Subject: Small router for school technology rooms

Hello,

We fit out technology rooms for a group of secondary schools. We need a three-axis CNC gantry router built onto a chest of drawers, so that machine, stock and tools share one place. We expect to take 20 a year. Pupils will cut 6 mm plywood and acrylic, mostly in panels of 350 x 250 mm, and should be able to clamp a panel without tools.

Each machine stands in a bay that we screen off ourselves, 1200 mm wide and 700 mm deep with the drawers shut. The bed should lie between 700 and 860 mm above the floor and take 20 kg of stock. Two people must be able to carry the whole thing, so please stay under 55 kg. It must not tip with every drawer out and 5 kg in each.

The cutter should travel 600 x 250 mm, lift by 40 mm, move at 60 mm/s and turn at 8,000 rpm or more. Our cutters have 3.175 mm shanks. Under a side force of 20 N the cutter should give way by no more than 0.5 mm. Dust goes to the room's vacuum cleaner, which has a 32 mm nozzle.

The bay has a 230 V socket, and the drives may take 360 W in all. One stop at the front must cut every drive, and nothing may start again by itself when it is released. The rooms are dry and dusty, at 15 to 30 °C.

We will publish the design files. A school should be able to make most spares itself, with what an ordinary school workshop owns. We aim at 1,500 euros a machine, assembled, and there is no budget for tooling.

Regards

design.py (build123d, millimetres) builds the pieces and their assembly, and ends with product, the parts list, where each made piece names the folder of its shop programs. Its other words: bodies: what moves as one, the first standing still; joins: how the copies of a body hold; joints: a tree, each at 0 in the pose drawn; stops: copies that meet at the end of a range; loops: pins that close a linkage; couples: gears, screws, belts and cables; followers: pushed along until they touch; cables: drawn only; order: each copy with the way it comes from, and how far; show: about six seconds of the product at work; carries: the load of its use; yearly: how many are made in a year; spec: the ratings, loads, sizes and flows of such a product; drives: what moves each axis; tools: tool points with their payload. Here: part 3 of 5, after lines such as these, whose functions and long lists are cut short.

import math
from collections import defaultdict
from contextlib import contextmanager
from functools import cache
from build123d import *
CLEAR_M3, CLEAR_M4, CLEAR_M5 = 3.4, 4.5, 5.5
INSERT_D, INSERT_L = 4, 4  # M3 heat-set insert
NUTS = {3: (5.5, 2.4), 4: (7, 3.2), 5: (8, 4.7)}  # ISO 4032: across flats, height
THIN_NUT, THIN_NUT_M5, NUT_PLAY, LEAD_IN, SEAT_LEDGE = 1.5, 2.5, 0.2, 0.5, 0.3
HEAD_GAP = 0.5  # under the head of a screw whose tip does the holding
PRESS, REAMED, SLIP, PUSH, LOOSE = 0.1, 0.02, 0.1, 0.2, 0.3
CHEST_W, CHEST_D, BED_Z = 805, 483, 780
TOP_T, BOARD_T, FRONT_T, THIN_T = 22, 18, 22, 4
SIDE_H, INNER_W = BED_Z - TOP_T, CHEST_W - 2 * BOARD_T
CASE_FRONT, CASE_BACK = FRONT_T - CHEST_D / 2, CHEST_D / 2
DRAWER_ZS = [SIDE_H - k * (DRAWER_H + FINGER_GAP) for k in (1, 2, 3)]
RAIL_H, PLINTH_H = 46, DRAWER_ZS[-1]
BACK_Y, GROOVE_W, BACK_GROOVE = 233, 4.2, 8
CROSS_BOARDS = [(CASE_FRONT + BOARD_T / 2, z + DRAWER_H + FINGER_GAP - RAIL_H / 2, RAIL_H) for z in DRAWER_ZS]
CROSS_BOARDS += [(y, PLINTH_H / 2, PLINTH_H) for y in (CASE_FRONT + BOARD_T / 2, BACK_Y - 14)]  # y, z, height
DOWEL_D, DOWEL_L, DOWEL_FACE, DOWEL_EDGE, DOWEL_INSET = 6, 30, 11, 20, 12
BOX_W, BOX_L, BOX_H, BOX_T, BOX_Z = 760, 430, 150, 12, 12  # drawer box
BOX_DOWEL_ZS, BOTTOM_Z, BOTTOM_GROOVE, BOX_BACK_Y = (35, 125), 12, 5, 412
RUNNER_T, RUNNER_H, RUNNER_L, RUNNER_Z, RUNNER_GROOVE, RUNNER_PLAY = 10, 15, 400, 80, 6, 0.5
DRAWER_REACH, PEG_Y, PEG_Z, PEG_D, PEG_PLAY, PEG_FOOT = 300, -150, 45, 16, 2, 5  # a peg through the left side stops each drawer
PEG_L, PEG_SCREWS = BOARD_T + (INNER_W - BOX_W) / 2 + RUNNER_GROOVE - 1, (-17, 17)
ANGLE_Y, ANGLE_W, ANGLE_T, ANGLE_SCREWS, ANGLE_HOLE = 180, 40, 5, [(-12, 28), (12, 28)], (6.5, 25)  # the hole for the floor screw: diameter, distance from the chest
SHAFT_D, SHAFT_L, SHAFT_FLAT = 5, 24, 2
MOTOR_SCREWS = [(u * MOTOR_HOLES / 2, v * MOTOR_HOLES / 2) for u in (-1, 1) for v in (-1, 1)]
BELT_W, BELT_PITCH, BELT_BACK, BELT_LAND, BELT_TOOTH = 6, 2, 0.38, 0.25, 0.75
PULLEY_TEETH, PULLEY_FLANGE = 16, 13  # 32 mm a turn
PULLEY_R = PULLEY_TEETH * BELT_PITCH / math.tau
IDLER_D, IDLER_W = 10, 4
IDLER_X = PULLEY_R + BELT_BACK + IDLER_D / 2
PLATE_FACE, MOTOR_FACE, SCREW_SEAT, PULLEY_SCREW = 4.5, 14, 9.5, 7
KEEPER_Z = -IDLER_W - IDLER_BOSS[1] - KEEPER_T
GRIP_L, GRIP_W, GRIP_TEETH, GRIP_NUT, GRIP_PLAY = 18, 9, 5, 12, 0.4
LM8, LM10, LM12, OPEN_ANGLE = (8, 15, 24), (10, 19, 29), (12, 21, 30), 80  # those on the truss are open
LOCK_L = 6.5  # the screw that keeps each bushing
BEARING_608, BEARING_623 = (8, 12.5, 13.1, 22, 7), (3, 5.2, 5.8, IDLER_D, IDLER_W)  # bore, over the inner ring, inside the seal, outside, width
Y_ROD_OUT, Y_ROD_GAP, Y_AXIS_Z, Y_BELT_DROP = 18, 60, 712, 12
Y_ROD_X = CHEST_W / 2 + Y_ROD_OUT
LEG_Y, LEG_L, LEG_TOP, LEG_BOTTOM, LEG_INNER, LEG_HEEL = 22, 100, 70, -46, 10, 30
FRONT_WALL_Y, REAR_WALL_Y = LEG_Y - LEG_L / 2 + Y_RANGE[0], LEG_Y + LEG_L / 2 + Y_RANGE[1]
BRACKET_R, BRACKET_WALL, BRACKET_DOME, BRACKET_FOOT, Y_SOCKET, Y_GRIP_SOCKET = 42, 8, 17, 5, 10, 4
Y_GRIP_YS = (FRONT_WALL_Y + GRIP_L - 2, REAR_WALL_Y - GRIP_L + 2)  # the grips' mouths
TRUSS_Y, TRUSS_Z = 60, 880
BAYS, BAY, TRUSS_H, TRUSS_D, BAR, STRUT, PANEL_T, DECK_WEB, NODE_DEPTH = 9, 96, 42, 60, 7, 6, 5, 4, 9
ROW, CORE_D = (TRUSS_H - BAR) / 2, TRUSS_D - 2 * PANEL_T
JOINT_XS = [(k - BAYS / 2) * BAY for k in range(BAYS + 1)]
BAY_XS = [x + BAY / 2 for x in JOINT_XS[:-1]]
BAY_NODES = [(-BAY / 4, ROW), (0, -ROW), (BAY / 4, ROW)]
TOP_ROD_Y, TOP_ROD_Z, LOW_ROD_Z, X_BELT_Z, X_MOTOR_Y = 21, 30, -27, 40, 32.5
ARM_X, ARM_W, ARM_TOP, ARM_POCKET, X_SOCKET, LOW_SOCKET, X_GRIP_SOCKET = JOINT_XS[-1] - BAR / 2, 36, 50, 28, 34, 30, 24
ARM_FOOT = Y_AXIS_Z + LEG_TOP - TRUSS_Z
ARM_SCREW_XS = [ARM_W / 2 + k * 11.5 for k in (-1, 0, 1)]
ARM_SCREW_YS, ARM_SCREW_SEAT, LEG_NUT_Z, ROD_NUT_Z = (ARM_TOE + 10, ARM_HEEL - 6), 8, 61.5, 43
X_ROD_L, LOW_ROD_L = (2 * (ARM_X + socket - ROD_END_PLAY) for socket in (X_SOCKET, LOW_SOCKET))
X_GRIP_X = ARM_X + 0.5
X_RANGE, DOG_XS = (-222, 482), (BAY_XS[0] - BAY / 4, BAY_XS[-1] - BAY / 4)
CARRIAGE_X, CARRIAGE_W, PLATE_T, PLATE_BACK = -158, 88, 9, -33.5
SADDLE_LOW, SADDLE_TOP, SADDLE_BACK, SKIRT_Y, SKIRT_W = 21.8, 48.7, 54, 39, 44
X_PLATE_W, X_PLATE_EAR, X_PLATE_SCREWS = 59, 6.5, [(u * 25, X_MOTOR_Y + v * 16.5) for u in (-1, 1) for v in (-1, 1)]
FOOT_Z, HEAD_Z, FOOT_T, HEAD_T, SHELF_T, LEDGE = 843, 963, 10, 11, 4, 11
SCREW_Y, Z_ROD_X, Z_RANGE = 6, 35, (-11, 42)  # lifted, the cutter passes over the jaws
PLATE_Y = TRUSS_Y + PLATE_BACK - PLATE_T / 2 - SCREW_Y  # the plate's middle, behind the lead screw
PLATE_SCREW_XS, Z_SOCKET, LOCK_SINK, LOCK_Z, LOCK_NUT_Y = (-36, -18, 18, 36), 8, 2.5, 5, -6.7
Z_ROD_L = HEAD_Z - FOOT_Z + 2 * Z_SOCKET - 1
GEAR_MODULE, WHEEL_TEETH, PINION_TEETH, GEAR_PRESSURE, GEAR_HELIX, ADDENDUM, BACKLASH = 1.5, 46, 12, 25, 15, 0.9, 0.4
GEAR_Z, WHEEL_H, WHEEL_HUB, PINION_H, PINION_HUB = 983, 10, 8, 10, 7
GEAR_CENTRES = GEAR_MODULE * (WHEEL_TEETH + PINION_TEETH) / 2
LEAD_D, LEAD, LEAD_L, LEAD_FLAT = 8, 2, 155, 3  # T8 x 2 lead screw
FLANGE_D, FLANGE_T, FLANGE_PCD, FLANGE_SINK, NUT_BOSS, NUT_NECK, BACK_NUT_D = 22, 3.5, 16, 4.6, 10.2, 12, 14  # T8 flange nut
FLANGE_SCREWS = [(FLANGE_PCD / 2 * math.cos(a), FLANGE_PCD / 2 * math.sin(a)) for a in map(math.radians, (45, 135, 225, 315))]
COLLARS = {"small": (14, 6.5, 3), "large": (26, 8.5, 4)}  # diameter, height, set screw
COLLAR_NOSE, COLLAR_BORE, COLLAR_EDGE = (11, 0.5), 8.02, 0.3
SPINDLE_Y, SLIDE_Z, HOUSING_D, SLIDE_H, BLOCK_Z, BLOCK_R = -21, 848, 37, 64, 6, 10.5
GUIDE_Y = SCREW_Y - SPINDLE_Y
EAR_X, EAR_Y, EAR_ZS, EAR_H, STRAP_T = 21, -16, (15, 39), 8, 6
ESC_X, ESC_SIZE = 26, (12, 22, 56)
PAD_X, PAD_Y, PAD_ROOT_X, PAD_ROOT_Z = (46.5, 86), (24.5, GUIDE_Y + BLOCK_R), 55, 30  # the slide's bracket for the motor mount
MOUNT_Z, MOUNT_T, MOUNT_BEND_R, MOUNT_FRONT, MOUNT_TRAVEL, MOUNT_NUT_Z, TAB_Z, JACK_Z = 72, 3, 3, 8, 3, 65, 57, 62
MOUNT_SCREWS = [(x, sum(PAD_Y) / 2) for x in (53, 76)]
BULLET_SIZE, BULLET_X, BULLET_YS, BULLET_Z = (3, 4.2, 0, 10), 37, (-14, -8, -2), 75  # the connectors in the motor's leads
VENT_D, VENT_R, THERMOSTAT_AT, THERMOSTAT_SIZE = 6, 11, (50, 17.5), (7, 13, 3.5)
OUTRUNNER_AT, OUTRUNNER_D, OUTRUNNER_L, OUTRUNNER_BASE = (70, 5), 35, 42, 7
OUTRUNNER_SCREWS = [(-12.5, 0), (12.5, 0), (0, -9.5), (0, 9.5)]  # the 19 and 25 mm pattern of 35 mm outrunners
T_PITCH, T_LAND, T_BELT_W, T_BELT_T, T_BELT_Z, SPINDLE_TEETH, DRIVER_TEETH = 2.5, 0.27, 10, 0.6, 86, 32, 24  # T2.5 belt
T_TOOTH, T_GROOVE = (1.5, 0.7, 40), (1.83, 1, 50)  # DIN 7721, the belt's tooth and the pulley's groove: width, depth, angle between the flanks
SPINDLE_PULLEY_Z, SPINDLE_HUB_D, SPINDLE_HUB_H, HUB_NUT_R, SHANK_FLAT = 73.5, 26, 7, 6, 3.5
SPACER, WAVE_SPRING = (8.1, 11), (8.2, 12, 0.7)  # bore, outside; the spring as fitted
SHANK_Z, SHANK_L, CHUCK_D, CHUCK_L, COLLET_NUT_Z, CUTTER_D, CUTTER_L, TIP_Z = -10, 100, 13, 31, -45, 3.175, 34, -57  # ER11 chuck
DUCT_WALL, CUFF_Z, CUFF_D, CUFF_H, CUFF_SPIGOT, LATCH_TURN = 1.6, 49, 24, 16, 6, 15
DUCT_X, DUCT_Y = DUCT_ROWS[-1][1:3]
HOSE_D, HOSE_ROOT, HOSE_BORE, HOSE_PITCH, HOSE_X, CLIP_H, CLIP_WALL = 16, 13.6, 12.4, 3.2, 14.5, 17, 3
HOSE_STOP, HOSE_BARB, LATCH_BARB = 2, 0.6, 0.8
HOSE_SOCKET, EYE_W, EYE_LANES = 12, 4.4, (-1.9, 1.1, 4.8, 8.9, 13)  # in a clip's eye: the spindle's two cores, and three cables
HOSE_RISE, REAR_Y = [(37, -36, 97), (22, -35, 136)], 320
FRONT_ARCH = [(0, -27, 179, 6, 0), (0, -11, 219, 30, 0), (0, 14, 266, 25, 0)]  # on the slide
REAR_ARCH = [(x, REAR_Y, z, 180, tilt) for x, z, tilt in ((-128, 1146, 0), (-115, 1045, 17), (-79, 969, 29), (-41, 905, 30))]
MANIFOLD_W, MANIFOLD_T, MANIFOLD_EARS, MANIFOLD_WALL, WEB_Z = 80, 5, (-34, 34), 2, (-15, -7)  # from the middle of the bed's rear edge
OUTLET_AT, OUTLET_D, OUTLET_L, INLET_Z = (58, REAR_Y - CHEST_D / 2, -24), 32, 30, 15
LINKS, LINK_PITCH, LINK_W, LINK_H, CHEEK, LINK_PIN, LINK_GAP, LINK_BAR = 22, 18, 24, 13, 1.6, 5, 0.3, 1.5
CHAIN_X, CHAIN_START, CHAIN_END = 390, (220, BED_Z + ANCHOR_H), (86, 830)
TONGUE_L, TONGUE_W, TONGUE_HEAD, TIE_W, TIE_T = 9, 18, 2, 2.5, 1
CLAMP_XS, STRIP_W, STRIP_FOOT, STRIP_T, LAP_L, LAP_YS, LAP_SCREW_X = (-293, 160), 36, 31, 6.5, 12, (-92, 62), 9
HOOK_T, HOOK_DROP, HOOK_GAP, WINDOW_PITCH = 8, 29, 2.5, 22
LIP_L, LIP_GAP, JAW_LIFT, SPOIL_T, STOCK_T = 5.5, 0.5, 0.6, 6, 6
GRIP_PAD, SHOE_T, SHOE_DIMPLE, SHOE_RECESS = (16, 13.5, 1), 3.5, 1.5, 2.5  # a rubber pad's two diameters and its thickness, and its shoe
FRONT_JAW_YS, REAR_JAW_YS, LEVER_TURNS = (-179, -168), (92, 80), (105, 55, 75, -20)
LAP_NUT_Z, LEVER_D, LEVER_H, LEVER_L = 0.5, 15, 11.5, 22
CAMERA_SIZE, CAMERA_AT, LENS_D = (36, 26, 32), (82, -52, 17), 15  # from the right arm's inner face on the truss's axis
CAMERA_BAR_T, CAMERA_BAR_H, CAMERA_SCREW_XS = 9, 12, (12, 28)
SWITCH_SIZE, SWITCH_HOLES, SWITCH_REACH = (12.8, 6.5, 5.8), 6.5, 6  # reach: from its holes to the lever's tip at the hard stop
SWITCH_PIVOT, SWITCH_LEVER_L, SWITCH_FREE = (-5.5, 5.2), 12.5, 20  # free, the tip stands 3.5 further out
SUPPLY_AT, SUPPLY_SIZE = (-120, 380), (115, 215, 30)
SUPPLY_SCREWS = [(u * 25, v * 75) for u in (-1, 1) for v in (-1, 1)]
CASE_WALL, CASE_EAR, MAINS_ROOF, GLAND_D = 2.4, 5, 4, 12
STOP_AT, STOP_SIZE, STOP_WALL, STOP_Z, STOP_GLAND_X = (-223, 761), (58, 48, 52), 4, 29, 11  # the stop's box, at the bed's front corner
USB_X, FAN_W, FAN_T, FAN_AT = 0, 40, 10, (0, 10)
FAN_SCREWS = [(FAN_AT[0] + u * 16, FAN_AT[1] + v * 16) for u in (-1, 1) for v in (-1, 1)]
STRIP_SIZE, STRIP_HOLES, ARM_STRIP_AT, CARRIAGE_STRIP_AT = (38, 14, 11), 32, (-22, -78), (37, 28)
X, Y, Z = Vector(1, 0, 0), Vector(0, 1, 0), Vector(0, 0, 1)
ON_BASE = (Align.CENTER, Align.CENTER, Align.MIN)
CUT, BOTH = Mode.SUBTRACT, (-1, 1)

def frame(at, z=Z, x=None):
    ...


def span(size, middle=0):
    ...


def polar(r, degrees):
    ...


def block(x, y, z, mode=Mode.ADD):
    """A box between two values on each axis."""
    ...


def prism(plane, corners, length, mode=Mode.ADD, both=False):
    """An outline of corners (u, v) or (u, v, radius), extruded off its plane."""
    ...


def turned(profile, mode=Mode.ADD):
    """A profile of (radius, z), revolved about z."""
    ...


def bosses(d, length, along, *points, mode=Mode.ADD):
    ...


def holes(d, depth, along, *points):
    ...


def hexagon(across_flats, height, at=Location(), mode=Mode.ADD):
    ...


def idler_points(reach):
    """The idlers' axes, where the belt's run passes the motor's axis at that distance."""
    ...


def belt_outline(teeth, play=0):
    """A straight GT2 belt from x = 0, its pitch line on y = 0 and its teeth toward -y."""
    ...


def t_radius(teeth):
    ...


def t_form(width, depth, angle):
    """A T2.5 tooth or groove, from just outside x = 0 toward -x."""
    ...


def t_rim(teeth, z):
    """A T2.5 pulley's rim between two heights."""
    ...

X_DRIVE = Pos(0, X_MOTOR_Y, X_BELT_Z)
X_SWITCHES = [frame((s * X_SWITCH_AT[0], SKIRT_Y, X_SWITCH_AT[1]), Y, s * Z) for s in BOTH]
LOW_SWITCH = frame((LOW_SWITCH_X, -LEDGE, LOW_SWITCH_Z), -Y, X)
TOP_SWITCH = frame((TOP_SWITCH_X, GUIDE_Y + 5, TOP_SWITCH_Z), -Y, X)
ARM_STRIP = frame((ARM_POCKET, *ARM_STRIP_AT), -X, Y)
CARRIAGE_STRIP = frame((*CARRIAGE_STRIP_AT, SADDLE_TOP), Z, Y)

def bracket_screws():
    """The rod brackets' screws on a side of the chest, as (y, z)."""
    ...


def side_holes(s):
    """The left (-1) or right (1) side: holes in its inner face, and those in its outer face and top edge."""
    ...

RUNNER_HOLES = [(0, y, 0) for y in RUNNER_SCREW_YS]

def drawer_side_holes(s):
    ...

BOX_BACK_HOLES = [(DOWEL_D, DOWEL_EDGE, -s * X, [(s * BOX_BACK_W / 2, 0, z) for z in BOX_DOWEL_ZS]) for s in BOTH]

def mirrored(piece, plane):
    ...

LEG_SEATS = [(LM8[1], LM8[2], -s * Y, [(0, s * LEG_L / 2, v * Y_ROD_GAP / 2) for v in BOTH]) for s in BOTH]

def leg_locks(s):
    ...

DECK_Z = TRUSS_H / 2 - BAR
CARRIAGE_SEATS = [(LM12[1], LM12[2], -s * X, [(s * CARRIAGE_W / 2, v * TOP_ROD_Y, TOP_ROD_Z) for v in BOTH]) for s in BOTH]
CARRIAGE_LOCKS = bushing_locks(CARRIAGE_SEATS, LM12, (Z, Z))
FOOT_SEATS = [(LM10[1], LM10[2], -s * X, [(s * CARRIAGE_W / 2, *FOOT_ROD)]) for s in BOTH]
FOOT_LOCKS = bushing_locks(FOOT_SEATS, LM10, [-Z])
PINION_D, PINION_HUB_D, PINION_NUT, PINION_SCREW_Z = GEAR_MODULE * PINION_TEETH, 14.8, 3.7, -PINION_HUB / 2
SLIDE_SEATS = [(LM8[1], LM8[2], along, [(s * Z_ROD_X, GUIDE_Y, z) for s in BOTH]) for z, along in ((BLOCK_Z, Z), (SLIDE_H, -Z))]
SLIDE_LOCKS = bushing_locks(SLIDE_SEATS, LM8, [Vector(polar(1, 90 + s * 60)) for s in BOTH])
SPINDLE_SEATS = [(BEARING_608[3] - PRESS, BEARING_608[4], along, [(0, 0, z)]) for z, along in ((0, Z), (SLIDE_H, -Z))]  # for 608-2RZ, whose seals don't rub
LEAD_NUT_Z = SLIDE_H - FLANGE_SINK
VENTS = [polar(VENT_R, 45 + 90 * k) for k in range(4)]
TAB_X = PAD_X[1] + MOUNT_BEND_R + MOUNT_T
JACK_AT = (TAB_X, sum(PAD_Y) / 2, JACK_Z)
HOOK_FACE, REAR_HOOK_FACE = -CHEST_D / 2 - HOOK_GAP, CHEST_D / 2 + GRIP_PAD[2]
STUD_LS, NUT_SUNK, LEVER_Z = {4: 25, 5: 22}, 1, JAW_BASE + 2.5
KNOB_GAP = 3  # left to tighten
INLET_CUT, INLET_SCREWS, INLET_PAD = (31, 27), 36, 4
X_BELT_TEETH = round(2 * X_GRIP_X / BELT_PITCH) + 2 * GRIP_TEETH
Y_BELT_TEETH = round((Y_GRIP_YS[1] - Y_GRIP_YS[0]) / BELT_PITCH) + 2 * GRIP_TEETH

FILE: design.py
@cache
def make_belt_run(teeth):
    with BuildPart() as belt:
        prism(Plane.XY, belt_outline(teeth), BELT_W / 2, both=True)
    return belt.part


@cache
def make_belt_loop(reach):
    inner, outer, (_, idler_y) = PULLEY_R - BELT_LAND, PULLEY_R + BELT_BACK, idler_points(reach)[1]
    idler_r, cord = IDLER_D / 2, BELT_BACK + BELT_LAND
    with BuildPart() as loop:
        with BuildSketch():
            with BuildLine():
                CenterArc((0, 0), inner, 0, 90)
                CenterArc((0, 0), outer, 0, 90)
                Line((inner, 0), (inner, idler_y))
                Line((outer, 0), (outer, idler_y))
                CenterArc((IDLER_X, idler_y), idler_r, 180, 90)
                CenterArc((IDLER_X, idler_y), idler_r + cord, 180, 90)
                Line((IDLER_X, idler_y - idler_r), (IDLER_X, idler_y - idler_r - cord))
                mirror(about=Plane.YZ)
            make_face()
        extrude(amount=BELT_W / 2, both=True)
        split(bisect_by=Plane.ZX.offset(BELT_BACK - reach - 0.03), keep=Keep.TOP)
    return loop.part


LEAD_Z = FOOT_Z - BEARING_608[4]


@cache
def make_lead_screw():
    """Its top end is ordered with a flat for the wheel and an M4 hole. Its thread is drawn plain"""
    with BuildPart() as screw:
        turned([(0, 0), (LEAD_D / 2 - LEAD_IN, 0), (LEAD_D / 2, LEAD_IN), (LEAD_D / 2, LEAD_L), (0, LEAD_L)])
        block((LEAD_FLAT, LEAD_D), span(LEAD_D), (GEAR_Z - LEAD_Z, LEAD_L), CUT)
        holes(4, 10, -Z, (0, 0, LEAD_L))
    return screw.part


SPRING_WIRE, SPRING_D, SPRING_L, BACK_NUT_L = 1.25, 12.5, 16, 8  # the backlash spring's wire, mean diameter and fitted length


@cache
def make_lead_nut():
    """Its sleeve reaches through the spring to the second nut, which it keeps from turning."""
    with BuildPart() as nut:
        bosses(FLANGE_D, FLANGE_T, Z, (0, 0, 0))
        bosses(NUT_BOSS, NUT_NECK + SPRING_L + 4, -Z, (0, 0, 0))
        block(span(NUT_BOSS), span(5), (-NUT_NECK - SPRING_L - 4, -NUT_NECK - 4), CUT)
        holes(LEAD_D + 0.06, 50, -Z, (0, 0, FLANGE_T))
        holes(3.2, FLANGE_T, Z, *FLANGE_SCREWS)
    return nut.part


@cache
def make_back_nut():
    with BuildPart() as nut:
        bosses(BACK_NUT_D, BACK_NUT_L, -Z, (0, 0, 0))
        for s in BOTH:
            block(span(NUT_BOSS + 0.2), (s * 2.4, s * (NUT_BOSS / 2 + 0.1)), (-5, 0), CUT)
        holes(LEAD_D + 0.06, BACK_NUT_L, -Z, (0, 0, 0))
    return nut.part


COLLET_Z, COLLET_L, COLLET_D, COLLET_TAIL = COLLET_NUT_Z + 1, 18, 11, 7  # ER11


@cache
def make_chuck():
    nose = SHANK_Z - CHUCK_L
    with BuildPart() as chuck:
        turned([(COLLET_D / 2, nose), (CHUCK_D / 2, nose), (CHUCK_D / 2, SHANK_Z), (4, SHANK_Z), (4, SHANK_Z + SHANK_L - LEAD_IN), (4 - LEAD_IN, SHANK_Z + SHANK_L), (0, SHANK_Z + SHANK_L), (0, SHANK_Z - 8), (COLLET_TAIL / 2, SHANK_Z - 8), (COLLET_TAIL / 2, COLLET_Z + COLLET_L)])
        for s in BOTH:
            block((s * 5.5, s * CHUCK_D), span(CHUCK_D), (SHANK_Z - 10, SHANK_Z - 3), CUT)
        block((SHANK_FLAT, CHUCK_D), span(CHUCK_D), (SPINDLE_PULLEY_Z, SPINDLE_PULLEY_Z + SPINDLE_HUB_H), CUT)
    return chuck.part


@cache
def make_collet():
    bore = CUTTER_D / 2 - 0.01
    with BuildPart() as collet:
        turned([(bore, COLLET_Z), (4, COLLET_Z), (COLLET_D / 2, COLLET_Z + 2), (COLLET_D / 2, SHANK_Z - CHUCK_L), (COLLET_TAIL / 2, COLLET_Z + COLLET_L), (bore, COLLET_Z + COLLET_L)])
        with PolarLocations(0, 3, angular_range=180):
            block(span(COLLET_D), span(0.4), (COLLET_Z, COLLET_Z + COLLET_L - 3), CUT)
    return collet.part


@cache
def make_collet_nut():
    with BuildPart() as nut:
        turned([(4, COLLET_NUT_Z), (7, COLLET_NUT_Z), (8, COLLET_Z), (8, COLLET_NUT_Z + 14), (CHUCK_D / 2, COLLET_NUT_Z + 14), (CHUCK_D / 2, COLLET_Z + 2), (COLLET_D / 2, COLLET_Z + 2), (4, COLLET_Z)])
    return nut.part


@cache
def make_cutter():
    flute_l = 10
    with BuildPart() as cutter:
        with BuildSketch() as section:
            Circle(CUTTER_D / 2 - 0.02)
            with PolarLocations(CUTTER_D / 2, 2):
                Circle(1, mode=CUT)
        add(Solid.extrude_linear_with_rotation(section.face(), (0, 0, 0), (0, 0, flute_l), 240))
        bosses(CUTTER_D, CUTTER_L - flute_l, Z, (0, 0, flute_l))
    return cutter.part


@cache
def make_outrunner_stator():
    with BuildPart() as stator:
        bosses(OUTRUNNER_D, OUTRUNNER_BASE, -Z, (0, 0, 0))
        bosses(OUTRUNNER_D - 7, OUTRUNNER_L - 5, -Z, (0, 0, 0))
        holes(SHAFT_D + SLIP, OUTRUNNER_L, -Z, (0, 0, 0))
        holes(VENT_D - 1, OUTRUNNER_L, -Z, *VENTS)
        holes(3, 6, -Z, *OUTRUNNER_SCREWS)
    return stator.part


OUTRUNNER_SHAFT = T_BELT_Z - MOUNT_Z + 6


@cache
def make_outrunner_bell():
    """The spokes of its end are the blades of its fan."""
    r, low, high = OUTRUNNER_D / 2, -OUTRUNNER_L, -OUTRUNNER_BASE - 0.4
    with BuildPart() as bell:
        turned([(0, low), (r - 3, low), (r, low + 3), (r, high), (r - 3.2, high), (r - 3.2, low + 4.8), (SHAFT_D / 2, low + 4.8), (SHAFT_D / 2, OUTRUNNER_SHAFT), (0, OUTRUNNER_SHAFT)])
        block((SHAFT_FLAT, SHAFT_D), span(SHAFT_D), (6, OUTRUNNER_SHAFT), CUT)
        holes(VENT_D + 1, 4.8, Z, *((*polar(VENT_R - 1, 60 * k), low) for k in range(6)))
    return bell.part


@cache
def make_driver_pulley():
    half = T_BELT_W / 2 + 0.5
    with BuildPart() as pulley:
        t_rim(DRIVER_TEETH, (-half, half))
        for s in BOTH:
            bosses(21, 0.8, s * Z, (0, 0, s * half))
        holes(SHAFT_D, 20, Z, (0, 0, -10))
        holes(3, 12, X, (0, 0, 0))
    return pulley.part


@cache
def make_spindle_belt():  # the teeth that lie in the pulleys' grooves are left off
    centres, heading = math.hypot(*OUTRUNNER_AT), math.degrees(math.atan2(*OUTRUNNER_AT[::-1]))
    large, small = t_radius(SPINDLE_TEETH), t_radius(DRIVER_TEETH)
    wrap = math.degrees(math.acos((large - small) / centres))
    with BuildPart() as belt:
        with BuildSketch():
            for grow, mode in ((T_BELT_T, Mode.ADD), (0, CUT)):
                with BuildLine():
                    a = CenterArc((0, 0), large + grow, heading + wrap, 360 - 2 * wrap)
                    b = CenterArc(OUTRUNNER_AT, small + grow, heading - wrap, 2 * wrap)
                    Line(a @ 1, b @ 0)
                    Line(b @ 1, a @ 0)
                make_face(mode=mode)
            for s in BOTH:
                outward = heading + s * wrap
                with Locations(Location(polar(large, outward), outward)), Locations((0, -s * centres / 2)), GridLocations(0, T_PITCH, 1, int(centres / T_PITCH) - 4):
                    Polygon(*t_form(*T_TOOTH), align=None)
        extrude(amount=T_BELT_W / 2, both=True)
    return belt.part


@cache
def make_speed_controller():
    with BuildPart() as esc:
        Box(*ESC_SIZE, align=ON_BASE)
        fillet(esc.edges().filter_by(Axis.Z), 2.5)
    return esc.part


@cache
def make_thermostat():
    with BuildPart() as thermostat:
        block(span(THERMOSTAT_SIZE[0]), span(THERMOSTAT_SIZE[1]), (-THERMOSTAT_SIZE[2], 0))
        fillet(thermostat.edges().filter_by(Axis.Y), 0.8)
    return thermostat.part


def arch_place(x, y, z, lean, tilt):
    """A section of the pair of hoses: its z runs along them toward the manifold, and its y points into the arch."""
    return Pos(x, y, z) * Rot(0, -tilt, 0) * Rot(-lean, 0, 0)


def hose_points(section, s, *reaches):
    return [(arch_place(*section) * Pos(s * HOSE_X, 0, reach)).position for reach in reaches]


def hose_path(s, start, rise, sections, sense):
    """From a socket's floor upward through two clips, with one section between them. The sense is -1 against the flow."""
    straight, mouth = sense * (CLIP_H / 2 + 3), start + Z * (CUFF_H + 1)
    low, middle, high = sections
    way = lambda section: sense * Plane(arch_place(*section)).z_dir
    with BuildLine() as path:
        Line(start, mouth)
        Spline(mouth, *rise, *hose_points(low, s, -straight), tangents=(Z, way(low)))
        Line(*hose_points(low, s, -straight, straight))
        Spline(*hose_points(low, s, straight), *hose_points(middle, s, 0), *hose_points(high, s, -straight), tangents=(way(low), way(high)))
        Line(*hose_points(high, s, -straight, straight))
    return path.wire()


def corrugated(path):
    steps = 2 * round(path.length / HOSE_PITCH)

    def ring(k, d):
        way = path % (k / steps)
        return Wire.make_circle(d / 2, Plane(path @ (k / steps), x_dir=X - way * way.X, z_dir=way))

    with BuildPart() as hose:
        add(Solid.make_loft([ring(k, HOSE_ROOT if k % 2 else HOSE_D) for k in range(steps + 1)], ruled=True))
        add(Solid.make_loft([ring(k, HOSE_BORE) for k in (*range(0, steps - 2, 4), steps)], ruled=True), mode=CUT)
    return hose.part


# Each hose is one length, fast only in its cuff and in the manifold, and it leans and bends all along as the machine moves.
# It is drawn as a front leg on the slide, a rear leg on the chest and a smooth crown between them

@cache
def make_right_hose():
    return corrugated(hose_path(1, Vector(DUCT_X, DUCT_Y, CUFF_Z + HOSE_STOP), HOSE_RISE, FRONT_ARCH, 1))


@cache
def make_left_hose():
    return mirrored(make_right_hose(), Plane.YZ)


@cache
def make_rear_hose(s):
    floor = Vector(s * HOSE_X, REAR_Y, BED_Z - TOP_T / 2 + INLET_Z - HOSE_SOCKET)
    return corrugated(hose_path(s, floor, hose_points(REAR_ARCH[3], s, 0), REAR_ARCH[2::-1], -1))


@cache
def make_switch():
    """Its holes lie on x, and its lever is toward +y."""
    width, height, thickness = SWITCH_SIZE
    with BuildPart() as switch:
        block(span(width), (-1.5, height - 1.5), (0, thickness))
        for x in (-5, 0, 5):
            block(span(0.9, x), (-4.5, 0.1 - 1.5), span(0.9, thickness / 2))
        holes(2.05, thickness, Z, *((s * SWITCH_HOLES / 2, 0, 0) for s in BOTH))
    return switch.part


@cache
def make_switch_lever():
    with BuildPart() as lever:
        with Locations(Location((*SWITCH_PIVOT, SWITCH_SIZE[2] / 2), SWITCH_FREE)):
            block((0, SWITCH_LEVER_L), (-0.2, 0), span(3))
    return lever.part


@cache
def make_terminal_strip():
    with BuildPart() as terminals:
        block(span(STRIP_SIZE[0]), span(STRIP_SIZE[1]), (0, 3.5))
        block(span(STRIP_HOLES - 7), span(STRIP_SIZE[1]), (0, STRIP_SIZE[2]))
        holes(3.2, 3.5, Z, *((s * STRIP_HOLES / 2, 0, 0) for s in BOTH))
    return terminals.part


@cache
def make_camera():
    with BuildPart() as camera:
        Box(*CAMERA_SIZE)
        fillet(camera.edges(), 4)
        holes(LENS_D, 3, X, (-CAMERA_SIZE[0] / 2, 0, 0))
        holes(4, 6, -Y, (0, CAMERA_SIZE[1] / 2, 0))
    return camera.part


@cache
def make_lens():
    with BuildPart() as lens:
        bosses(LENS_D, 2.5, X, (0.5 - CAMERA_SIZE[0] / 2, 0, 0))
        holes(6, 1.5, X, (-CAMERA_SIZE[0] / 2, 0, 0))
    return lens.part


@cache
def make_supply():
    width, length, height = SUPPLY_SIZE
    with BuildPart() as supply:
        Box(*SUPPLY_SIZE, align=ON_BASE)
        block(span(width - 3), (length / 2 - 16, length / 2), (8, height), CUT)
        block(span(88), (length / 2 - 16, length / 2 - 2), (8, 19))
        with Locations((0, length / 2 - 8, 19)), GridLocations(9.5, 0, 9, 1):
            Box(8, 12, 10, mode=CUT)
        with Locations((0, -50, height)), GridLocations(6, 0, 9, 1):
            Box(3, 50, 3, mode=CUT)
        holes(4, 5, Z, *SUPPLY_SCREWS)
    return supply.part


@cache
def make_stop_button():
    with BuildPart() as button:
        turned([(0, -12), (11, -12), (11, 0), (14.5, 0), (14.5, 12), (9, 12), (9, 17), (20, 17), (20, 25), (12, 30), (0, 31)])
    return button.part


@cache
def make_stop_contacts():
    with BuildPart() as contacts:
        block(span(30), span(40), (-42, -STOP_WALL))
        holes(22, 12, -Z, (0, 0, 0))
    return contacts.part


FUSE_L = 36


@cache
def make_fuse_holder():
    with BuildPart() as holder:
        turned([(0, -FUSE_L), (5.5, -FUSE_L), (5.5, -14), (GLAND_D / 2, -14), (GLAND_D / 2, 0), (8, 0), (8, 2.5), (6.5, 2.5), (6.5, 10), (5.5, 11), (0, 11)])
    return holder.part


@cache
def make_inlet():
    """IEC C14 with a fuse drawer."""
    with BuildPart() as inlet:
        with BuildSketch():
            RectangleRounded(INLET_CUT[0] + 3, INLET_SCREWS + 9, 5)
        extrude(amount=3)
        block(span(INLET_CUT[0]), span(INLET_CUT[1]), (-20, 0))
        block(span(17, -4), span(24), (-14, 3), CUT)
        for u, v in ((-6, -7), (-2, 0), (-6, 7)):
            block(span(4, u), span(2, v), (-28, -2))
        holes(3.2, 3, Z, *((0, s * INLET_SCREWS / 2, 0) for s in BOTH))
    return inlet.part


@cache
def make_gland():
    with BuildPart() as gland:
        turned([(3.25, -8), (6, -8), (6, 5.5), (8.4, 5.5), (8.4, 16), (6, 22), (3.25, 22)])
        hexagon(15, 3.5)
        holes(6.5, 4, Z, (0, 0, 0))
    return gland.part


@cache
def make_fan():
    with BuildPart() as fan:
        with BuildSketch():
            RectangleRounded(FAN_W, FAN_W, 4)
            Circle(FAN_W / 2 - 1.5, mode=CUT)
            Circle(10)
            with PolarLocations(14, 7):
                Rectangle(11, 1.5, rotation=25)
        extrude(amount=-FAN_T)
        holes(CLEAR_M3, FAN_T, -Z, *((u - FAN_AT[0], v - FAN_AT[1], 0) for u, v in FAN_SCREWS))
    return fan.part


# ---------------------------------------------------------------- assembly, in the order in which it is built

# Every machine screw that turns, shakes or keeps a setting goes in with threadlocker; the clamps' studs stay free.

PLACES, BODIES, STEPS = defaultdict(list), defaultdict(list, frame=[]), [[]]
JOINS, JOINTS, COUPLES, STOPS, FOLLOWERS = [], [], [], [], []


def listed(vector):
    return [round(c, 3) + 0 for c in vector]


def axis_of(at):
    return Plane(at).z_dir


def along(at, z):
    return at * Pos(0, 0, z)


def copy_of(piece, body, at):
    PLACES[piece].append(at)
    BODIES[body].append(name := f"{piece}-{len(PLACES[piece])}")
    return name


def step(names, way, travel, **how):
    STEPS[-1].append({"put": names, "from": listed(way), "travel": travel, **how})


def in_place(names, how):
    STEPS[-1].append({"put": names, "in_place": how})


def join(names, other, how):
    JOINS.extend([name, other, how] for name in names)


def fit(piece, body, places, travel, way=None):
    """Copies that come from that way, or each along its own z (from below, if the travel is negative)."""
    names, ways = [copy_of(piece, body, at) for at in places], defaultdict(list)
    for name, at in zip(names, places):
        ways[tuple(listed(way or axis_of(at) * math.copysign(1, travel)))].append(name)
    for side, batch in ways.items():
        step(batch, side, abs(travel))
    return names


def one(piece, body, at, travel=10, way=None):
    return fit(piece, body, [at], travel, way)[0]


def screws(piece, body, places):
    """Screws, whose names end in their length, along their axes."""
    return fit(piece, body, places, float(piece.split("x")[-1]) + 1)


def on(at, points, z=Z, x=None):
    """Frames on points of a piece that stands at that place."""
    return [at * frame(p, z, x) for p in points]


@contextmanager
def group(name, way, travel, **how):
    """What is built aside first, and then comes from that way."""
    STEPS.append([])
    yield
    steps = STEPS.pop()
    STEPS[0].append({"group": name, "steps": steps})
    step([f"@{name}"], way, travel, **how)


def hinge(name, parent, at, axis=None, **more):
    JOINTS.append({"name": name, "type": "hinge", "on": parent, "moves": name, "at": listed(at.position), "axis": listed(axis or axis_of(at)), **more})


def slide(name, parent, body, at, axis, reach, **more):
    JOINTS.append({"name": name, "type": "slide", "on": parent, "moves": body, "at": listed(at), "axis": listed(axis), "range": list(reach), **more})


def dowels(body, at, table, board):
    """Glued into a board's holes of that table; each goes deep into an edge and short into a face."""
    places = []
    for d, depth, way, points in table:
        sunk = DOWEL_L - DOWEL_FACE + 0.5 if depth == DOWEL_EDGE else DOWEL_FACE - 0.5
        places += [along(p, -sunk) for p in on(at, points, -way)] * (d == DOWEL_D)
    names = fit("Dowel", body, places, DOWEL_L)
    join(names, board, "glue")
    return names


def bearing(size, inner_body, outer_body, at, travel):
    names = [copy_of(f"Inner ring {size}", inner_body, at), copy_of(f"Outer ring {size}", outer_body, at)]
    step(names, axis_of(at) * math.copysign(1, travel), abs(travel))
    return names


def shaft_bearing(shaft_body, housing, body, at):
    """Its outer ring is pressed against the shoulder of its seat; its inner ring is a push fit, and is shut in by what sits on the shaft."""
    join(bearing(608, shaft_body, body, at, -10)[1:], housing, "press")


def bushings(piece, body, at, table, locks, gap=None):
    """They are pushed into their seats, and come out again once their lock screws are undone."""
    fit(piece, body, [p for _, _, way, points in table for p in on(at, points, -way, gap)], 32)
    screws(f"Tapping screw 2.9x{LOCK_L}", body, [at * lock for lock in locks])


def inserts(body, places, housing):
    join(fit("Insert", body, places, INSERT_L + 3), housing, "press")  # knurled, and melted in hot


def cable_tie(piece, body, at, holder):
    in_place(names := [copy_of(piece, body, at * Pos((TONGUE_L - TONGUE_HEAD) / 2, 0, 0))], "tied")
    join(names, holder, "tie")


def radial(at, r, z):
    return at * frame((r, 0, z), X)


def locked_collar(body, at, travel, size="small"):
    _, height, screw = COLLARS[size]
    name = one({"small": "Small collar", "large": "Spindle collar"}[size], body, at, travel)
    length = {"small": 3, "large": 8}[size]
    screws(f"Set screw M{screw}x{length}", body, [radial(at, BEARING_608[0] / 2 + length, (height + COLLAR_NOSE[1]) / 2)])
    return name


def stepper(body, rotor_body, at, turn=0):
    names = [copy_of(piece, body, at * Rot(0, 0, turn)) for piece in ("Stepper front", "Stepper stator", "Stepper rear")]
    names.append(copy_of("Stepper rotor", rotor_body, at))
    step(names, axis_of(at), SHAFT_L + 2)
    return names[1], names[3]


def belt_drive(name, axis, body, housing, at, reach, turn=0, plate=None):
    """A stepper that pulls itself along a fixed belt, which two idlers wrap round its pulley."""
    idlers = on(at, [(u, v, 0) for u, v in idler_points(reach)])
    inserts(body, [p * frame((0, 0, IDLER_W), -Z) for p in idlers], housing)
    hinge(f"{name} rotor", body, at)
    motor_screws = on(at, [(u, v, SCREW_SEAT) for u, v in MOTOR_SCREWS], -Z)
    with group(f"{name} motor", axis_of(at), SHAFT_L + 12):
        motor = stepper(body, f"{name} rotor", along(at, MOTOR_FACE), turn)
        pulley = one("GT2 pulley", f"{name} rotor", at, -SHAFT_L)
        screws("Set screw M3x4", f"{name} rotor", [radial(at, SHAFT_FLAT + 4, PULLEY_SCREW)])
        if plate:
            one("X motor plate", body, plate, -SHAFT_L - 2)
            screws("Cap screw M3x8", body, motor_screws)
    if plate:
        screws("Tapping screw 2.9x13", body, on(plate, [(x, y, SADDLE_TOP + X_PLATE_EAR) for x, y in X_PLATE_SCREWS]))
    else:
        screws("Cap screw M3x8", body, motor_screws)
    for k, ring in enumerate((along(p, z) for p in idlers for z in (0, -IDLER_W)), 1):
        hinge(f"{name} idler {k}", body, ring)
        bearing(623, body, f"{name} idler {k}", ring, -24)
    one("Idler keeper", body, at * Pos(0, idler_points(reach)[0][1], KEEPER_Z), -16)
    screws("Cap screw M3x16", body, [p * frame((0, 0, KEEPER_Z), -Z) for p in idlers])
    loop, sense = copy_of(f"{axis} belt loop", body, at), sum(Plane(at).x_dir)
    # The pulley's teeth mesh with the belt's
    COUPLES.append({"follows": f"{name} rotor", "drive": axis, "ratio": round(sense) * 360 / (PULLEY_TEETH * BELT_PITCH), "between": [pulley, loop], "friction": True})
    return motor, loop

def belt_grip(name, body, at):
    with group(name, -Plane(at).x_dir, GRIP_L + 4):
        one("Belt grip", body, at)
        one("Nut M3", body, at * frame((GRIP_NUT, 0, 0), X, Z), GRIP_W, axis_of(at))


def microswitch(body, at, cam):
    """That cam presses its sprung lever over the last 3.5 mm before the hard stop."""
    name = f"limit {len(FOLLOWERS) + 1}"
    step([copy_of("Microswitch", body, at), lever := copy_of("Switch lever", name, at)], axis_of(at), 10)
    hinge(name, body, at * Pos(*SWITCH_PIVOT, SWITCH_SIZE[2] / 2), range=[1 - SWITCH_FREE, 0])
    FOLLOWERS.append({"joint": name, "between": [lever, cam], "toward": 1})
    screws("Tapping screw 2x10", body, on(at, [(s * SWITCH_HOLES / 2, 0, SWITCH_SIZE[2]) for s in BOTH]))


def terminal_strip(body, at):
    one("Terminal strip", body, at)
    screws("Tapping screw 2.9x9.5", body, on(at, [(s * STRIP_HOLES / 2, 0, 3.5) for s in BOTH]))


def on_side(y, z, x=Y, s=1):
    """On the chest's right side, or on its left one."""
    return frame((s * CHEST_W / 2, y, z), s * X, x)


def fit_side(s):
    at = Pos(s * INNER_W / 2, 0, 0)
    board = one("Left side" if s < 0 else "Right side", "frame", at)
    runners = [frame((s * (INNER_W / 2 - RUNNER_T), 0, z + BOX_Z + RUNNER_Z), -s * X, s * Z) for z in DRAWER_ZS]
    fit("Runner", "frame", runners, 10)
    screws("Wood screw 3.5x25", "frame", [p for runner in runners for p in on(runner, RUNNER_HOLES)])
    return board, dowels("frame", at, side_holes(s)[0], board)


def fit_chest():
    left, left_dowels = fit_side(-1)
    boards = [one("Front rail" if h == RAIL_H else "Plinth", "frame", Pos(0, y, z), DOWEL_L, X) for y, z, h in CROSS_BOARDS]
    with group("right side", X, DOWEL_L):
        right, right_dowels = fit_side(1)
        one("Supply", "frame", SUPPLY)
        screws("Pan screw M4x22", "frame", on(SUPPLY, [(u, v, -BOARD_T) for u, v in SUPPLY_SCREWS], -Z))
    for k, board in enumerate(boards):
        join(left_dowels[2 * k:2 * k + 2] + right_dowels[2 * k:2 * k + 2], board, "glue")
    join([left, right, boards[3]], one("Toe board", "frame", Pos(0, CASE_FRONT - FRONT_T / 2, 0), 10, -Y), "glue")
    join([left, right], one("Back", "frame", Pos(0, BACK_Y, SIDE_H / 2), SIDE_H), "glue")
    pins = [name for s, board in zip(BOTH, (left, right)) for name in dowels("frame", Pos(s * INNER_W / 2, 0, 0), side_holes(s)[1], board)]
    join(pins, one("Top", "frame", Pos(0, 0, BED_Z), DOWEL_L), "glue")
    for s in BOTH:
        at = on_side(ANGLE_Y, 0, s * Y, s)
        one("Floor angle", "frame", at)
        screws("Tapping screw 3.5x19", "frame", on(along(at, ANGLE_T), [(u, v, 0) for u, v in ANGLE_SCREWS]))


def fit_drawer(body, z):
    at, box = Pos(0, CASE_FRONT, z), Pos(0, CASE_FRONT, z + BOX_Z)
    with group(body, -Y, BOX_L):
        back = one("Drawer back", body, box * Pos(0, BOX_BACK_Y, 0))
        sides = []
        for s, piece in zip(BOTH, ("Left drawer side", "Right drawer side")):
            pins = dowels(body, box * Pos(0, BOX_BACK_Y, 0), [BOX_BACK_HOLES[s > 0]], back)
            sides.append(one(piece, body, place := box * Pos(s * (BOX_W - BOX_T) / 2, 0, 0), DOWEL_L, s * X))
            join(pins, sides[-1], "glue")
            sides += dowels(body, place, drawer_side_holes(s)[:1], sides[-1])
        one("Drawer bottom", body, box * Pos(0, (BOX_BACK_Y - BOX_T / 2) / 2, BOTTOM_Z), BOX_L, -Y)
        front = one("Drawer front", body, at, DOWEL_L, -Y)
        join([name for name in sides if name.startswith("Dowel")], front, "glue")
    peg_at = on_side(PEG_Y, z + BOX_Z + PEG_Z, s=-1)
    peg = one("Drawer stop", "frame", peg_at, PEG_L + 2)
    screws("Tapping screw 3.5x19", "frame", on(along(peg_at, PEG_FOOT), [(u, 0, 0) for u in PEG_SCREWS]))
    slide(body, "frame", body, at.position, -Y, (0, DRAWER_REACH))
    STOPS.append({"joint": body, "at": 0, "between": [front, "Left side-1"]})
    STOPS.append({"joint": body, "at": DRAWER_REACH, "between": [sides[0], peg]})


def clamp_screw(handle, d, tip, reach, how):
    """A stud whose tip does the clamping. It is screwed home, two nuts are jammed on it, and the handle goes over them."""
    length = STUD_LS[d]
    screws(f"Stud M{d}x{length}", "frame", [along(tip, length)])
    nuts = [one(f"Nut M{d}", "frame", along(tip, reach + NUT_SUNK + k * NUTS[d][1]), length) for k in range(2)]
    JOINS.append([one(handle, "frame", along(tip, reach), length), nuts[1], how])


def fit_jaw(piece, rail, turn):
    at = along(rail, JAW_LIFT)
    with group(f"jaw {len(PLACES['Jaw lever']) + 1}", math.copysign(1, at.position.Y) * Y, 200):
        one(piece, "frame", at)
        one("Nut M4", "frame", along(at, STRIP_T + 1), -12)
    clamp_screw("Jaw lever", 4, along(rail, STRIP_T) * Rot(0, 0, turn), JAW_LIFT + LEVER_Z - STRIP_T, "rests")


def fit_clamp_rail(k):
    at, facing = Pos(CLAMP_XS[k], 0, BED_Z), Rot(0, 0, 180 * k)
    laps, face = [(s * LAP_SCREW_X, y, 0) for y in LAP_YS for s in BOTH], at * frame((0, HOOK_FACE, -TOP_T / 2), -Y, -Z)
    shoe, tip = along(face, GRIP_PAD[2] - HOOK_GAP), GRIP_PAD[2] + SHOE_T - SHOE_DIMPLE - HOOK_GAP
    with group(f"middle strip {k + 1}", Z, 10):
        one("Middle strip", "frame", at)
        fit("Thin nut M3", "frame", on(along(at, LAP_NUT_Z), laps), -3)
    with group(f"front strip {k + 1}", -Y, LAP_L + 2):
        one("Front strip", "frame", at)
        one("Thin nut M5", "frame", along(face, SHOE_RECESS), -12)
        holder = one("Shoe", "frame", shoe, -12)
        join([one("Rubber pad", "frame", shoe, -12)], holder, "glue")
    with group(f"rear strip {k + 1}", Y, LAP_L + 2):
        holder = one("Rear strip", "frame", at)
        join([one("Rubber pad", "frame", at * frame((0, REAR_HOOK_FACE, -TOP_T / 2), Y), -12)], holder, "glue")
    screws("Countersunk screw M3x6", "frame", on(along(at, STRIP_T), laps))
    clamp_screw("Loop knob", 5, along(face, tip), HOOK_T + KNOB_GAP - tip, "glue")
    fit_jaw("Front jaw", at * Pos(0, FRONT_JAW_YS[k], 0) * facing, LEVER_TURNS[k] - 180 * k)
    fit_jaw("Rear jaw", at * Pos(0, REAR_JAW_YS[k], 0) * facing, LEVER_TURNS[2 + k] - 180 * k)


def fit_bracket(s, end):
    hand, points = ("left", "right")[s > 0], bracket_screws()[end]
    one(f"{('Front', 'Rear')[end]} {hand} bracket", "frame", Pos(s * CHEST_W / 2, (FRONT_WALL_Y, REAR_WALL_Y)[end], Y_AXIS_Z), Y_SOCKET + 2, BOTH[end] * Y)
    screws("Tapping screw 3.5x19", "frame", [frame((s * (CHEST_W / 2 + BRACKET_FOOT), y, z), s * X) for y, z in points])


def fit_y_axis(s):
    hand, at = ("left", "right")[s > 0], Pos(s * Y_ROD_X, LEG_Y, Y_AXIS_Z)
    fit_bracket(s, 1)
    fit("Y rod", "frame", [frame((s * Y_ROD_X, FRONT_WALL_Y - Y_SOCKET, Y_AXIS_Z + v * Y_ROD_GAP / 2), Y) for v in BOTH], -Y_SOCKET - 2)
    with group(f"{hand} lower arm", -Y, 260):
        arm = one(f"{hand.title()} lower arm", "gantry", at)
        bushings("Bushing LM8UU", "gantry", at, LEG_SEATS, leg_locks(s))
        for y, way in zip(ARM_SCREW_YS, (-Y, Y)):
            fit("Nut M3", "gantry", [frame((s * (ARM_X + x), TRUSS_Y + y, Y_AXIS_Z + LEG_NUT_Z), Z, way) for x in ARM_SCREW_XS], 14, way)
        motor, loop = belt_drive(f"{hand} Y", "Y", "gantry", arm, at * frame((0, 0, 0), s * X, s * Y), Y_BELT_DROP)
    fit_bracket(s, 0)
    mouths = [frame((s * Y_ROD_X, y, Y_AXIS_Z - Y_BELT_DROP), v * X, v * Y) for v, y in zip(BOTH, Y_GRIP_YS)]
    for k, mouth in enumerate(mouths, 1):
        belt_grip(f"{hand} Y grip {k}", "frame", mouth)
    in_place([copy_of("Y belt", "frame", mouths[1] * Pos((GRIP_TEETH - Y_BELT_TEETH) * BELT_PITCH, 0, 0)), loop], "threaded")
    screws("Cap screw M3x12", "frame", [radial(mouth, GRIP_L - 2 + BRACKET_WALL, 0) for mouth in mouths])
    return motor


def fit_truss():
    """It is built bay by bay on its two top rods, whose holes set its pitch and keep it straight."""
    axis = lambda x: Pos(x, TRUSS_Y, TRUSS_Z)
    fit("Top rod", "gantry", on(GANTRY, [(-X_ROD_L / 2, s * TOP_ROD_Y, TOP_ROD_Z) for s in BOTH], X, -Z), 20, Z)
    for k, x in enumerate(BAY_XS):
        if k:
            one("Bulkhead", "gantry", axis(JOINT_XS[k]) * frame((0, 0, 0), X, Y))
        one("Top deck", "gantry", axis(x) * Pos(0, 0, DECK_Z), 10, X)
        screws("Cap screw M3x16", "gantry", on(axis(x), [(0, s * TOP_ROD_Y, DECK_Z) for s in BOTH], -Z))
        one("Low deck", "gantry", axis(x) * frame((0, 0, -DECK_Z), -Z, X), 10, X)
    for s in BOTH:
        fit("Truss panel", "gantry", [axis(x) * frame((0, s * CORE_D / 2, 0), s * Y, -s * X) for x in BAY_XS[1::2]], 10)
        fit("Truss panel", "gantry", [axis(x) * frame((0, s * TRUSS_D / 2, 0), -s * Y, s * X) for x in BAY_XS[::2]], -10)
        nodes = [(x + u, v) for x in BAY_XS for u, v in BAY_NODES if s < 0 or x + u not in DOG_XS]
        nodes += [(x, k * ROW) for x in JOINT_XS[1:-1] for k in (-1, 0, 1)]
        screws("Tapping screw 2.9x13", "gantry", [axis(x) * frame((0, s * TRUSS_D / 2, z), s * Y) for x, z in nodes])
    one("Low rod", "gantry", GANTRY * frame((-LOW_ROD_L / 2, 0, LOW_ROD_Z), X, Z), 10, -Z)
    screws("Cap screw M3x12", "gantry", [axis(x) * Pos(0, 0, -DECK_Z) for x in BAY_XS])


def fit_upper_arm(s):
    hand, at = ("left", "right")[s > 0], Pos(s * ARM_X, TRUSS_Y, TRUSS_Z)
    with group(f"{hand} upper arm", s * X, X_SOCKET + 2):
        one(f"{hand.title()} upper arm", "gantry", at)
        for v in BOTH:
            fit("Nut M3", "gantry", on(at, [(s * x, v * TOP_ROD_Y, ROD_NUT_Z) for x in ARM_SCREW_XS], Z, Y), 14, v * Y)
        if s > 0:
            terminal_strip("gantry", at * ARM_STRIP)
    screws("Tapping screw 2.9x13", "gantry", [at * frame((s * BAR / 2, v * TRUSS_D / 2, k * ROW), v * Y) for v in BOTH for k in (-1, 0, 1)])


GANTRY, CARRIAGE, SLIDE = Pos(0, TRUSS_Y, TRUSS_Z), Pos(CARRIAGE_X, TRUSS_Y, TRUSS_Z), Pos(CARRIAGE_X, SPINDLE_Y, SLIDE_Z)
FOOT, HEAD = (Pos(CARRIAGE_X, SCREW_Y, z) for z in (FOOT_Z, HEAD_Z))
MANIFOLD, OUTRUNNER = Pos(0, CHEST_D / 2, BED_Z - TOP_T / 2), SLIDE * Pos(*OUTRUNNER_AT, MOUNT_Z)
ESC = SLIDE * Pos(ESC_X, GUIDE_Y - BLOCK_R - ESC_SIZE[1] / 2, BLOCK_Z + 2)
THERMOSTAT = SLIDE * Pos(*THERMOSTAT_AT, MOUNT_Z)
BULLETS = [SLIDE * frame((BULLET_X, y, BULLET_Z), X - Z / 2) for y in BULLET_YS]
CLIPS = [(body, at * arch_place(*section)) for body, at, sections in (("slide", SLIDE, FRONT_ARCH), ("frame", Location(), REAR_ARCH)) for section in sections[::2]]


def fit_slide():
    """The slide with its bushings, its nuts and the spindle."""
    housing = one("Slide", "slide", SLIDE)
    bushings("Bushing LM8UU", "slide", SLIDE, SLIDE_SEATS, SLIDE_LOCKS)
    fit("Nut M3", "slide", on(SLIDE, [(x, y, MOUNT_NUT_Z) for x, y in MOUNT_SCREWS], Z, Y), 12, Y)
    for _, _, way, points in SPINDLE_SEATS:
        shaft_bearing("spindle", housing, "slide", on(SLIDE, points, way)[0])
    with group("chuck", -Z, SHANK_L):
        one("Chuck", "spindle", SLIDE)
        one("Spacer", "spindle", SLIDE, SHANK_L)  # a plunge bears through it, from the chuck's shoulder on the lower bearing
        one("Collet", "spindle", SLIDE, -COLLET_L)
        one("Collet nut", "spindle", SLIDE, -COLLET_L)
        join([one("Cutter", "spindle", along(SLIDE, TIP_Z), -CUTTER_L)], "Collet-1", "clamp")
    one("Wave spring", "spindle", along(SLIDE, SLIDE_H), 30)  # it preloads both bearings, and gives as the housing grows warm
    locked_collar("spindle", along(SLIDE, SLIDE_H + WAVE_SPRING[2]), 30, "large")
    nut = SLIDE * Pos(0, GUIDE_Y, LEAD_NUT_Z)
    one("Lead nut", "slide", nut, 35)
    screws("Tapping screw 2.9x13", "slide", on(nut, [(u, v, FLANGE_T) for u, v in FLANGE_SCREWS]))
    one("Backlash spring", "slide", along(nut, -NUT_NECK - SPRING_L), -SLIDE_H)
    one("Back nut", "slide", along(nut, -NUT_NECK - SPRING_L), -SLIDE_H)
    one("Lead screw", "lead screw", Pos(CARRIAGE_X, SCREW_Y, LEAD_Z), -90)
    locked_collar("lead screw", FOOT, -10)
    locked_collar("lead screw", HEAD * frame((0, 0, 0), -Z, X), -35)
    microswitch("slide", SLIDE * TOP_SWITCH, "Carriage head-1")


def fit_rod_ledge(piece, at, into):
    ledge = one(piece, "carriage", at)
    shaft_bearing("lead screw", ledge, "carriage", at * frame((0, 0, 0), into))
    locks = on(at, [(s * Z_ROD_X, 0, into.Z * LOCK_Z) for s in BOTH], -Y, Z)
    fit("Thin nut M3", "carriage", [along(lock, -LOCK_NUT_Y - THIN_NUT) for lock in locks], 12, Z)
    return [along(lock, LEDGE - LOCK_SINK + HEAD_GAP) for lock in locks]


def fit_carriage():
    saddle = one("Carriage", "carriage", CARRIAGE)
    bushings("Bushing LM12UU-OP", "carriage", CARRIAGE, CARRIAGE_SEATS, CARRIAGE_LOCKS, -Z)
    x_motor, loop = belt_drive("X", "X", "carriage", saddle, CARRIAGE * X_DRIVE, X_MOTOR_Y, -90, CARRIAGE)
    for k, at in enumerate(X_SWITCHES, 1):
        microswitch("carriage", CARRIAGE * at, f"Dog-{k}")
    terminal_strip("carriage", CARRIAGE * CARRIAGE_STRIP)
    with group("foot", -Z, 30):
        locks = fit_rod_ledge("Carriage foot", FOOT, -Z)
        bushings("Bushing LM10UU-OP", "carriage", FOOT, FOOT_SEATS, FOOT_LOCKS, Z)
        microswitch("carriage", FOOT * LOW_SWITCH, "Slide-1")
    screws("Wood screw 3x20", "carriage", on(FOOT, [(x, PLATE_Y, -FOOT_T) for x in PLATE_SCREW_XS], -Z))
    fit("Z rod", "carriage", on(FOOT, [(s * Z_ROD_X, 0, -Z_SOCKET) for s in BOTH]), 10)
    with group("slide", Z, Z_ROD_L):
        fit_slide()
    z_motor_at = HEAD * frame((0, GEAR_CENTRES, HEAD_T - SHELF_T), -Z, X)
    with group("head", Z, 45):
        locks += fit_rod_ledge("Carriage head", HEAD, Z)
        z_motor = stepper("carriage", "Z rotor", z_motor_at, -90)
        screws("Countersunk screw M3x8", "carriage", on(HEAD, [(u, GEAR_CENTRES + v, HEAD_T) for u, v in MOTOR_SCREWS]))
    screws("Wood screw 3x20", "carriage", on(HEAD, [(x, PLATE_Y, HEAD_T) for x in PLATE_SCREW_XS]))
    screws("Pan screw M3x5", "carriage", locks)
    wheel, pinion = (Pos(CARRIAGE_X, SCREW_Y + y, GEAR_Z) for y in (0, GEAR_CENTRES))
    one("Z wheel", "lead screw", wheel, WHEEL_H)
    one("Large washer M4", "lead screw", along(wheel, WHEEL_HUB))  # it lands on the lead screw's end, flush with the hub, so its screw tightens on steel
    screws("Pan screw M4x8", "lead screw", [along(wheel, WHEEL_HUB + 1)])
    lead = math.pi * PINION_D / math.tan(math.radians(GEAR_HELIX))
    with group("pinion", Z, PINION_H + PINION_HUB + 3, lead=round(lead, 1), at=listed(pinion.position)):
        one("Z pinion", "Z rotor", pinion)
        one("Thin nut M3", "Z rotor", pinion * frame((PINION_NUT, 0, PINION_SCREW_Z), X, Z), PINION_HUB, -Z)
    screws("Set screw M3x5", "Z rotor", [radial(pinion, SHAFT_FLAT + 5, PINION_SCREW_Z)])
    hinge("lead screw", "carriage", wheel)
    hinge("Z rotor", "carriage", pinion)
    COUPLES.append({"follows": "lead screw", "drive": "Z", "ratio": -360 / LEAD, "between": ["Lead screw-1", "Lead nut-1"], "unit": True})
    COUPLES.append({"follows": "Z rotor", "drive": "lead screw", "ratio": -WHEEL_TEETH / PINION_TEETH, "between": ["Z pinion-1", "Z wheel-1"]})
    return x_motor, z_motor, loop


def fit_spindle_drive():
    pulley, driver = along(SLIDE, SPINDLE_PULLEY_Z), along(OUTRUNNER, T_BELT_Z - MOUNT_Z)
    sides = [pulley, pulley * Rot(0, 0, 180)]
    with group("spindle pulley", Z, 20):
        one("Spindle pulley", "spindle", pulley)
        fit("Nut M3", "spindle", [at * frame((HUB_NUT_R, 0, SPINDLE_HUB_H / 2), X, Z) for at in sides], SPINDLE_HUB_H + 1, -Z)
    screws("Set screw M3x8", "spindle", [radial(at, r + 8, SPINDLE_HUB_H / 2) for at, r in zip(sides, (SHANK_FLAT, BEARING_608[0] / 2))])
    join([one("Speed controller", "slide", ESC, 20, X)], "Slide-1", "glue")  # on foam tape
    with group("spindle motor", X, 45):
        mount = one("Motor mount", "slide", SLIDE)
        step([copy_of("Outrunner stator", "slide", OUTRUNNER), copy_of("Outrunner bell", "spindle rotor", OUTRUNNER)], -Z, OUTRUNNER_SHAFT + 2)
        screws("Cap screw M3x8", "slide", on(OUTRUNNER, [(u, v, MOUNT_T) for u, v in OUTRUNNER_SCREWS]))
        join([one("Thermostat", "slide", THERMOSTAT, -10)], mount, "glue")
        one("Driver pulley", "spindle rotor", driver, 15)
        screws("Set screw M3x5", "spindle rotor", [radial(driver, SHAFT_FLAT + 5, 0)])
    screws("Cap screw M3x12", "slide", on(SLIDE, [(u, v, MOUNT_Z + MOUNT_T) for u, v in MOUNT_SCREWS]))
    jack = SLIDE * frame(JACK_AT, X, Z)
    screws("Set screw M3x10", "slide", [along(jack, PAD_X[1] + 10 - TAB_X)])
    one("Nut M3", "slide", jack)
    in_place([copy_of("Bullet connector", "slide", at) for at in BULLETS], "threaded")
    in_place([copy_of("Spindle belt", "slide", along(SLIDE, T_BELT_Z))], "wound")
    hinge("spindle", "slide", SLIDE)
    hinge("spindle rotor", "slide", driver)
    COUPLES.append({"follows": "spindle rotor", "drive": "spindle", "between": ["Driver pulley-1", "Spindle pulley-1"], "belt": "Spindle belt-1"})


def fit_suction():
    hoses = []
    for s, hand in zip(BOTH, ("Left", "Right")):
        duct = one(f"{hand} duct", "slide", SLIDE, 10, -Y)
        screws("Tapping screw 2.9x13", "slide", on(SLIDE, [(s * EAR_X, EAR_Y - STRAP_T, z) for z in EAR_ZS], -Y))
        with group(f"{hand.lower()} hose", Z, CUFF_H + CUFF_SPIGOT + 4):
            hoses.append(one(f"{hand} hose", "slide", SLIDE))
            cuff = one("Cuff", "slide", SLIDE * Pos(s * DUCT_X, DUCT_Y, CUFF_Z), -CUFF_H)
        JOINS.extend([[cuff, hoses[-1], "snap"], [cuff, duct, "snap"]])
    manifold = one("Manifold", "frame", MANIFOLD, 10, Y)
    screws("Tapping screw 3.5x25", "frame", on(MANIFOLD, [(x, MANIFOLD_T, 0) for x in MANIFOLD_EARS], Y))
    legs = [one(f"{hand} rear hose", "frame", Location(), HOSE_SOCKET + 1) for hand in ("Left", "Right")]
    join(legs, manifold, "snap")
    for body, at in CLIPS:
        join(hoses if body == "slide" else legs, one("Hose clip", body, at, HOSE_D + 12, -Plane(at).y_dir), "snap")


def fit_gantry():
    with group("gantry", Z, 150):
        fit_truss()
        fit_upper_arm(-1)
        with group("carriage", X, 3 * X_ROD_L // 4):
            *motors, loop = fit_carriage()
        fit_upper_arm(1)
        fit("Dog", "gantry", dogs := on(GANTRY, [(x, TRUSS_D / 2, ROW) for x in DOG_XS], Y, -X), 10)
        screws("Tapping screw 2.9x19", "gantry", [along(dog, 6) for dog in dogs])
        screws("Set screw M3x12", "gantry", on(GANTRY, [(s * (ARM_X + x), v * TOP_ROD_Y, TOP_ROD_Z + LM12[0] / 2 + 12) for s in BOTH for v in BOTH for x in ARM_SCREW_XS]))
        mouths = [GANTRY * frame((s * X_GRIP_X, 0, X_BELT_Z), s * Z, s * X) for s in BOTH]
        for k, mouth in enumerate(mouths, 1):
            belt_grip(f"X grip {k}", "gantry", mouth)
        in_place([copy_of("X belt", "gantry", mouths[1] * Pos((GRIP_TEETH - X_BELT_TEETH) * BELT_PITCH, 0, 0)), loop], "threaded")
        faces = [radial(mouth, ARM_X + ARM_W - X_GRIP_X, 0) for mouth in mouths]
        screws("Stud M3x35", "gantry", [along(faces[0], 10)])
        one("Lock nut M3", "gantry", faces[0], 12)
        screws("Cap screw M3x25", "gantry", faces[1:])
    screws("Pan screw M3x20", "gantry", on(GANTRY, [(s * (ARM_X + x), y, ARM_FOOT + ARM_SCREW_SEAT) for s in BOTH for x in ARM_SCREW_XS for y in ARM_SCREW_YS]))
    return motors


CAMERA = GANTRY * Pos(ARM_X, 0, 0) * Pos(CAMERA_AT)


def fit_camera():
    bar = GANTRY * Pos(ARM_X, -TRUSS_D / 2, CAMERA_AT[2])
    one("Camera bar", "gantry", bar, 10, -Y)
    screws("Tapping screw 2.9x19", "gantry", on(bar, [(x, -CAMERA_BAR_T, 0) for x in CAMERA_SCREW_XS], -Y))
    step([copy_of(piece, "gantry", CAMERA) for piece in ("Camera", "Lens")], -Y, 10)
    screws("Pan screw M4x14", "gantry", on(bar, [(CAMERA_AT[0], 0, 0)], Y))


def chain_pins(headings):
    pins = [CHAIN_START]
    for heading in headings:
        run, rise = polar(LINK_PITCH, heading)
        pins.append((pins[-1][0] - run, pins[-1][1] + rise))
    return pins
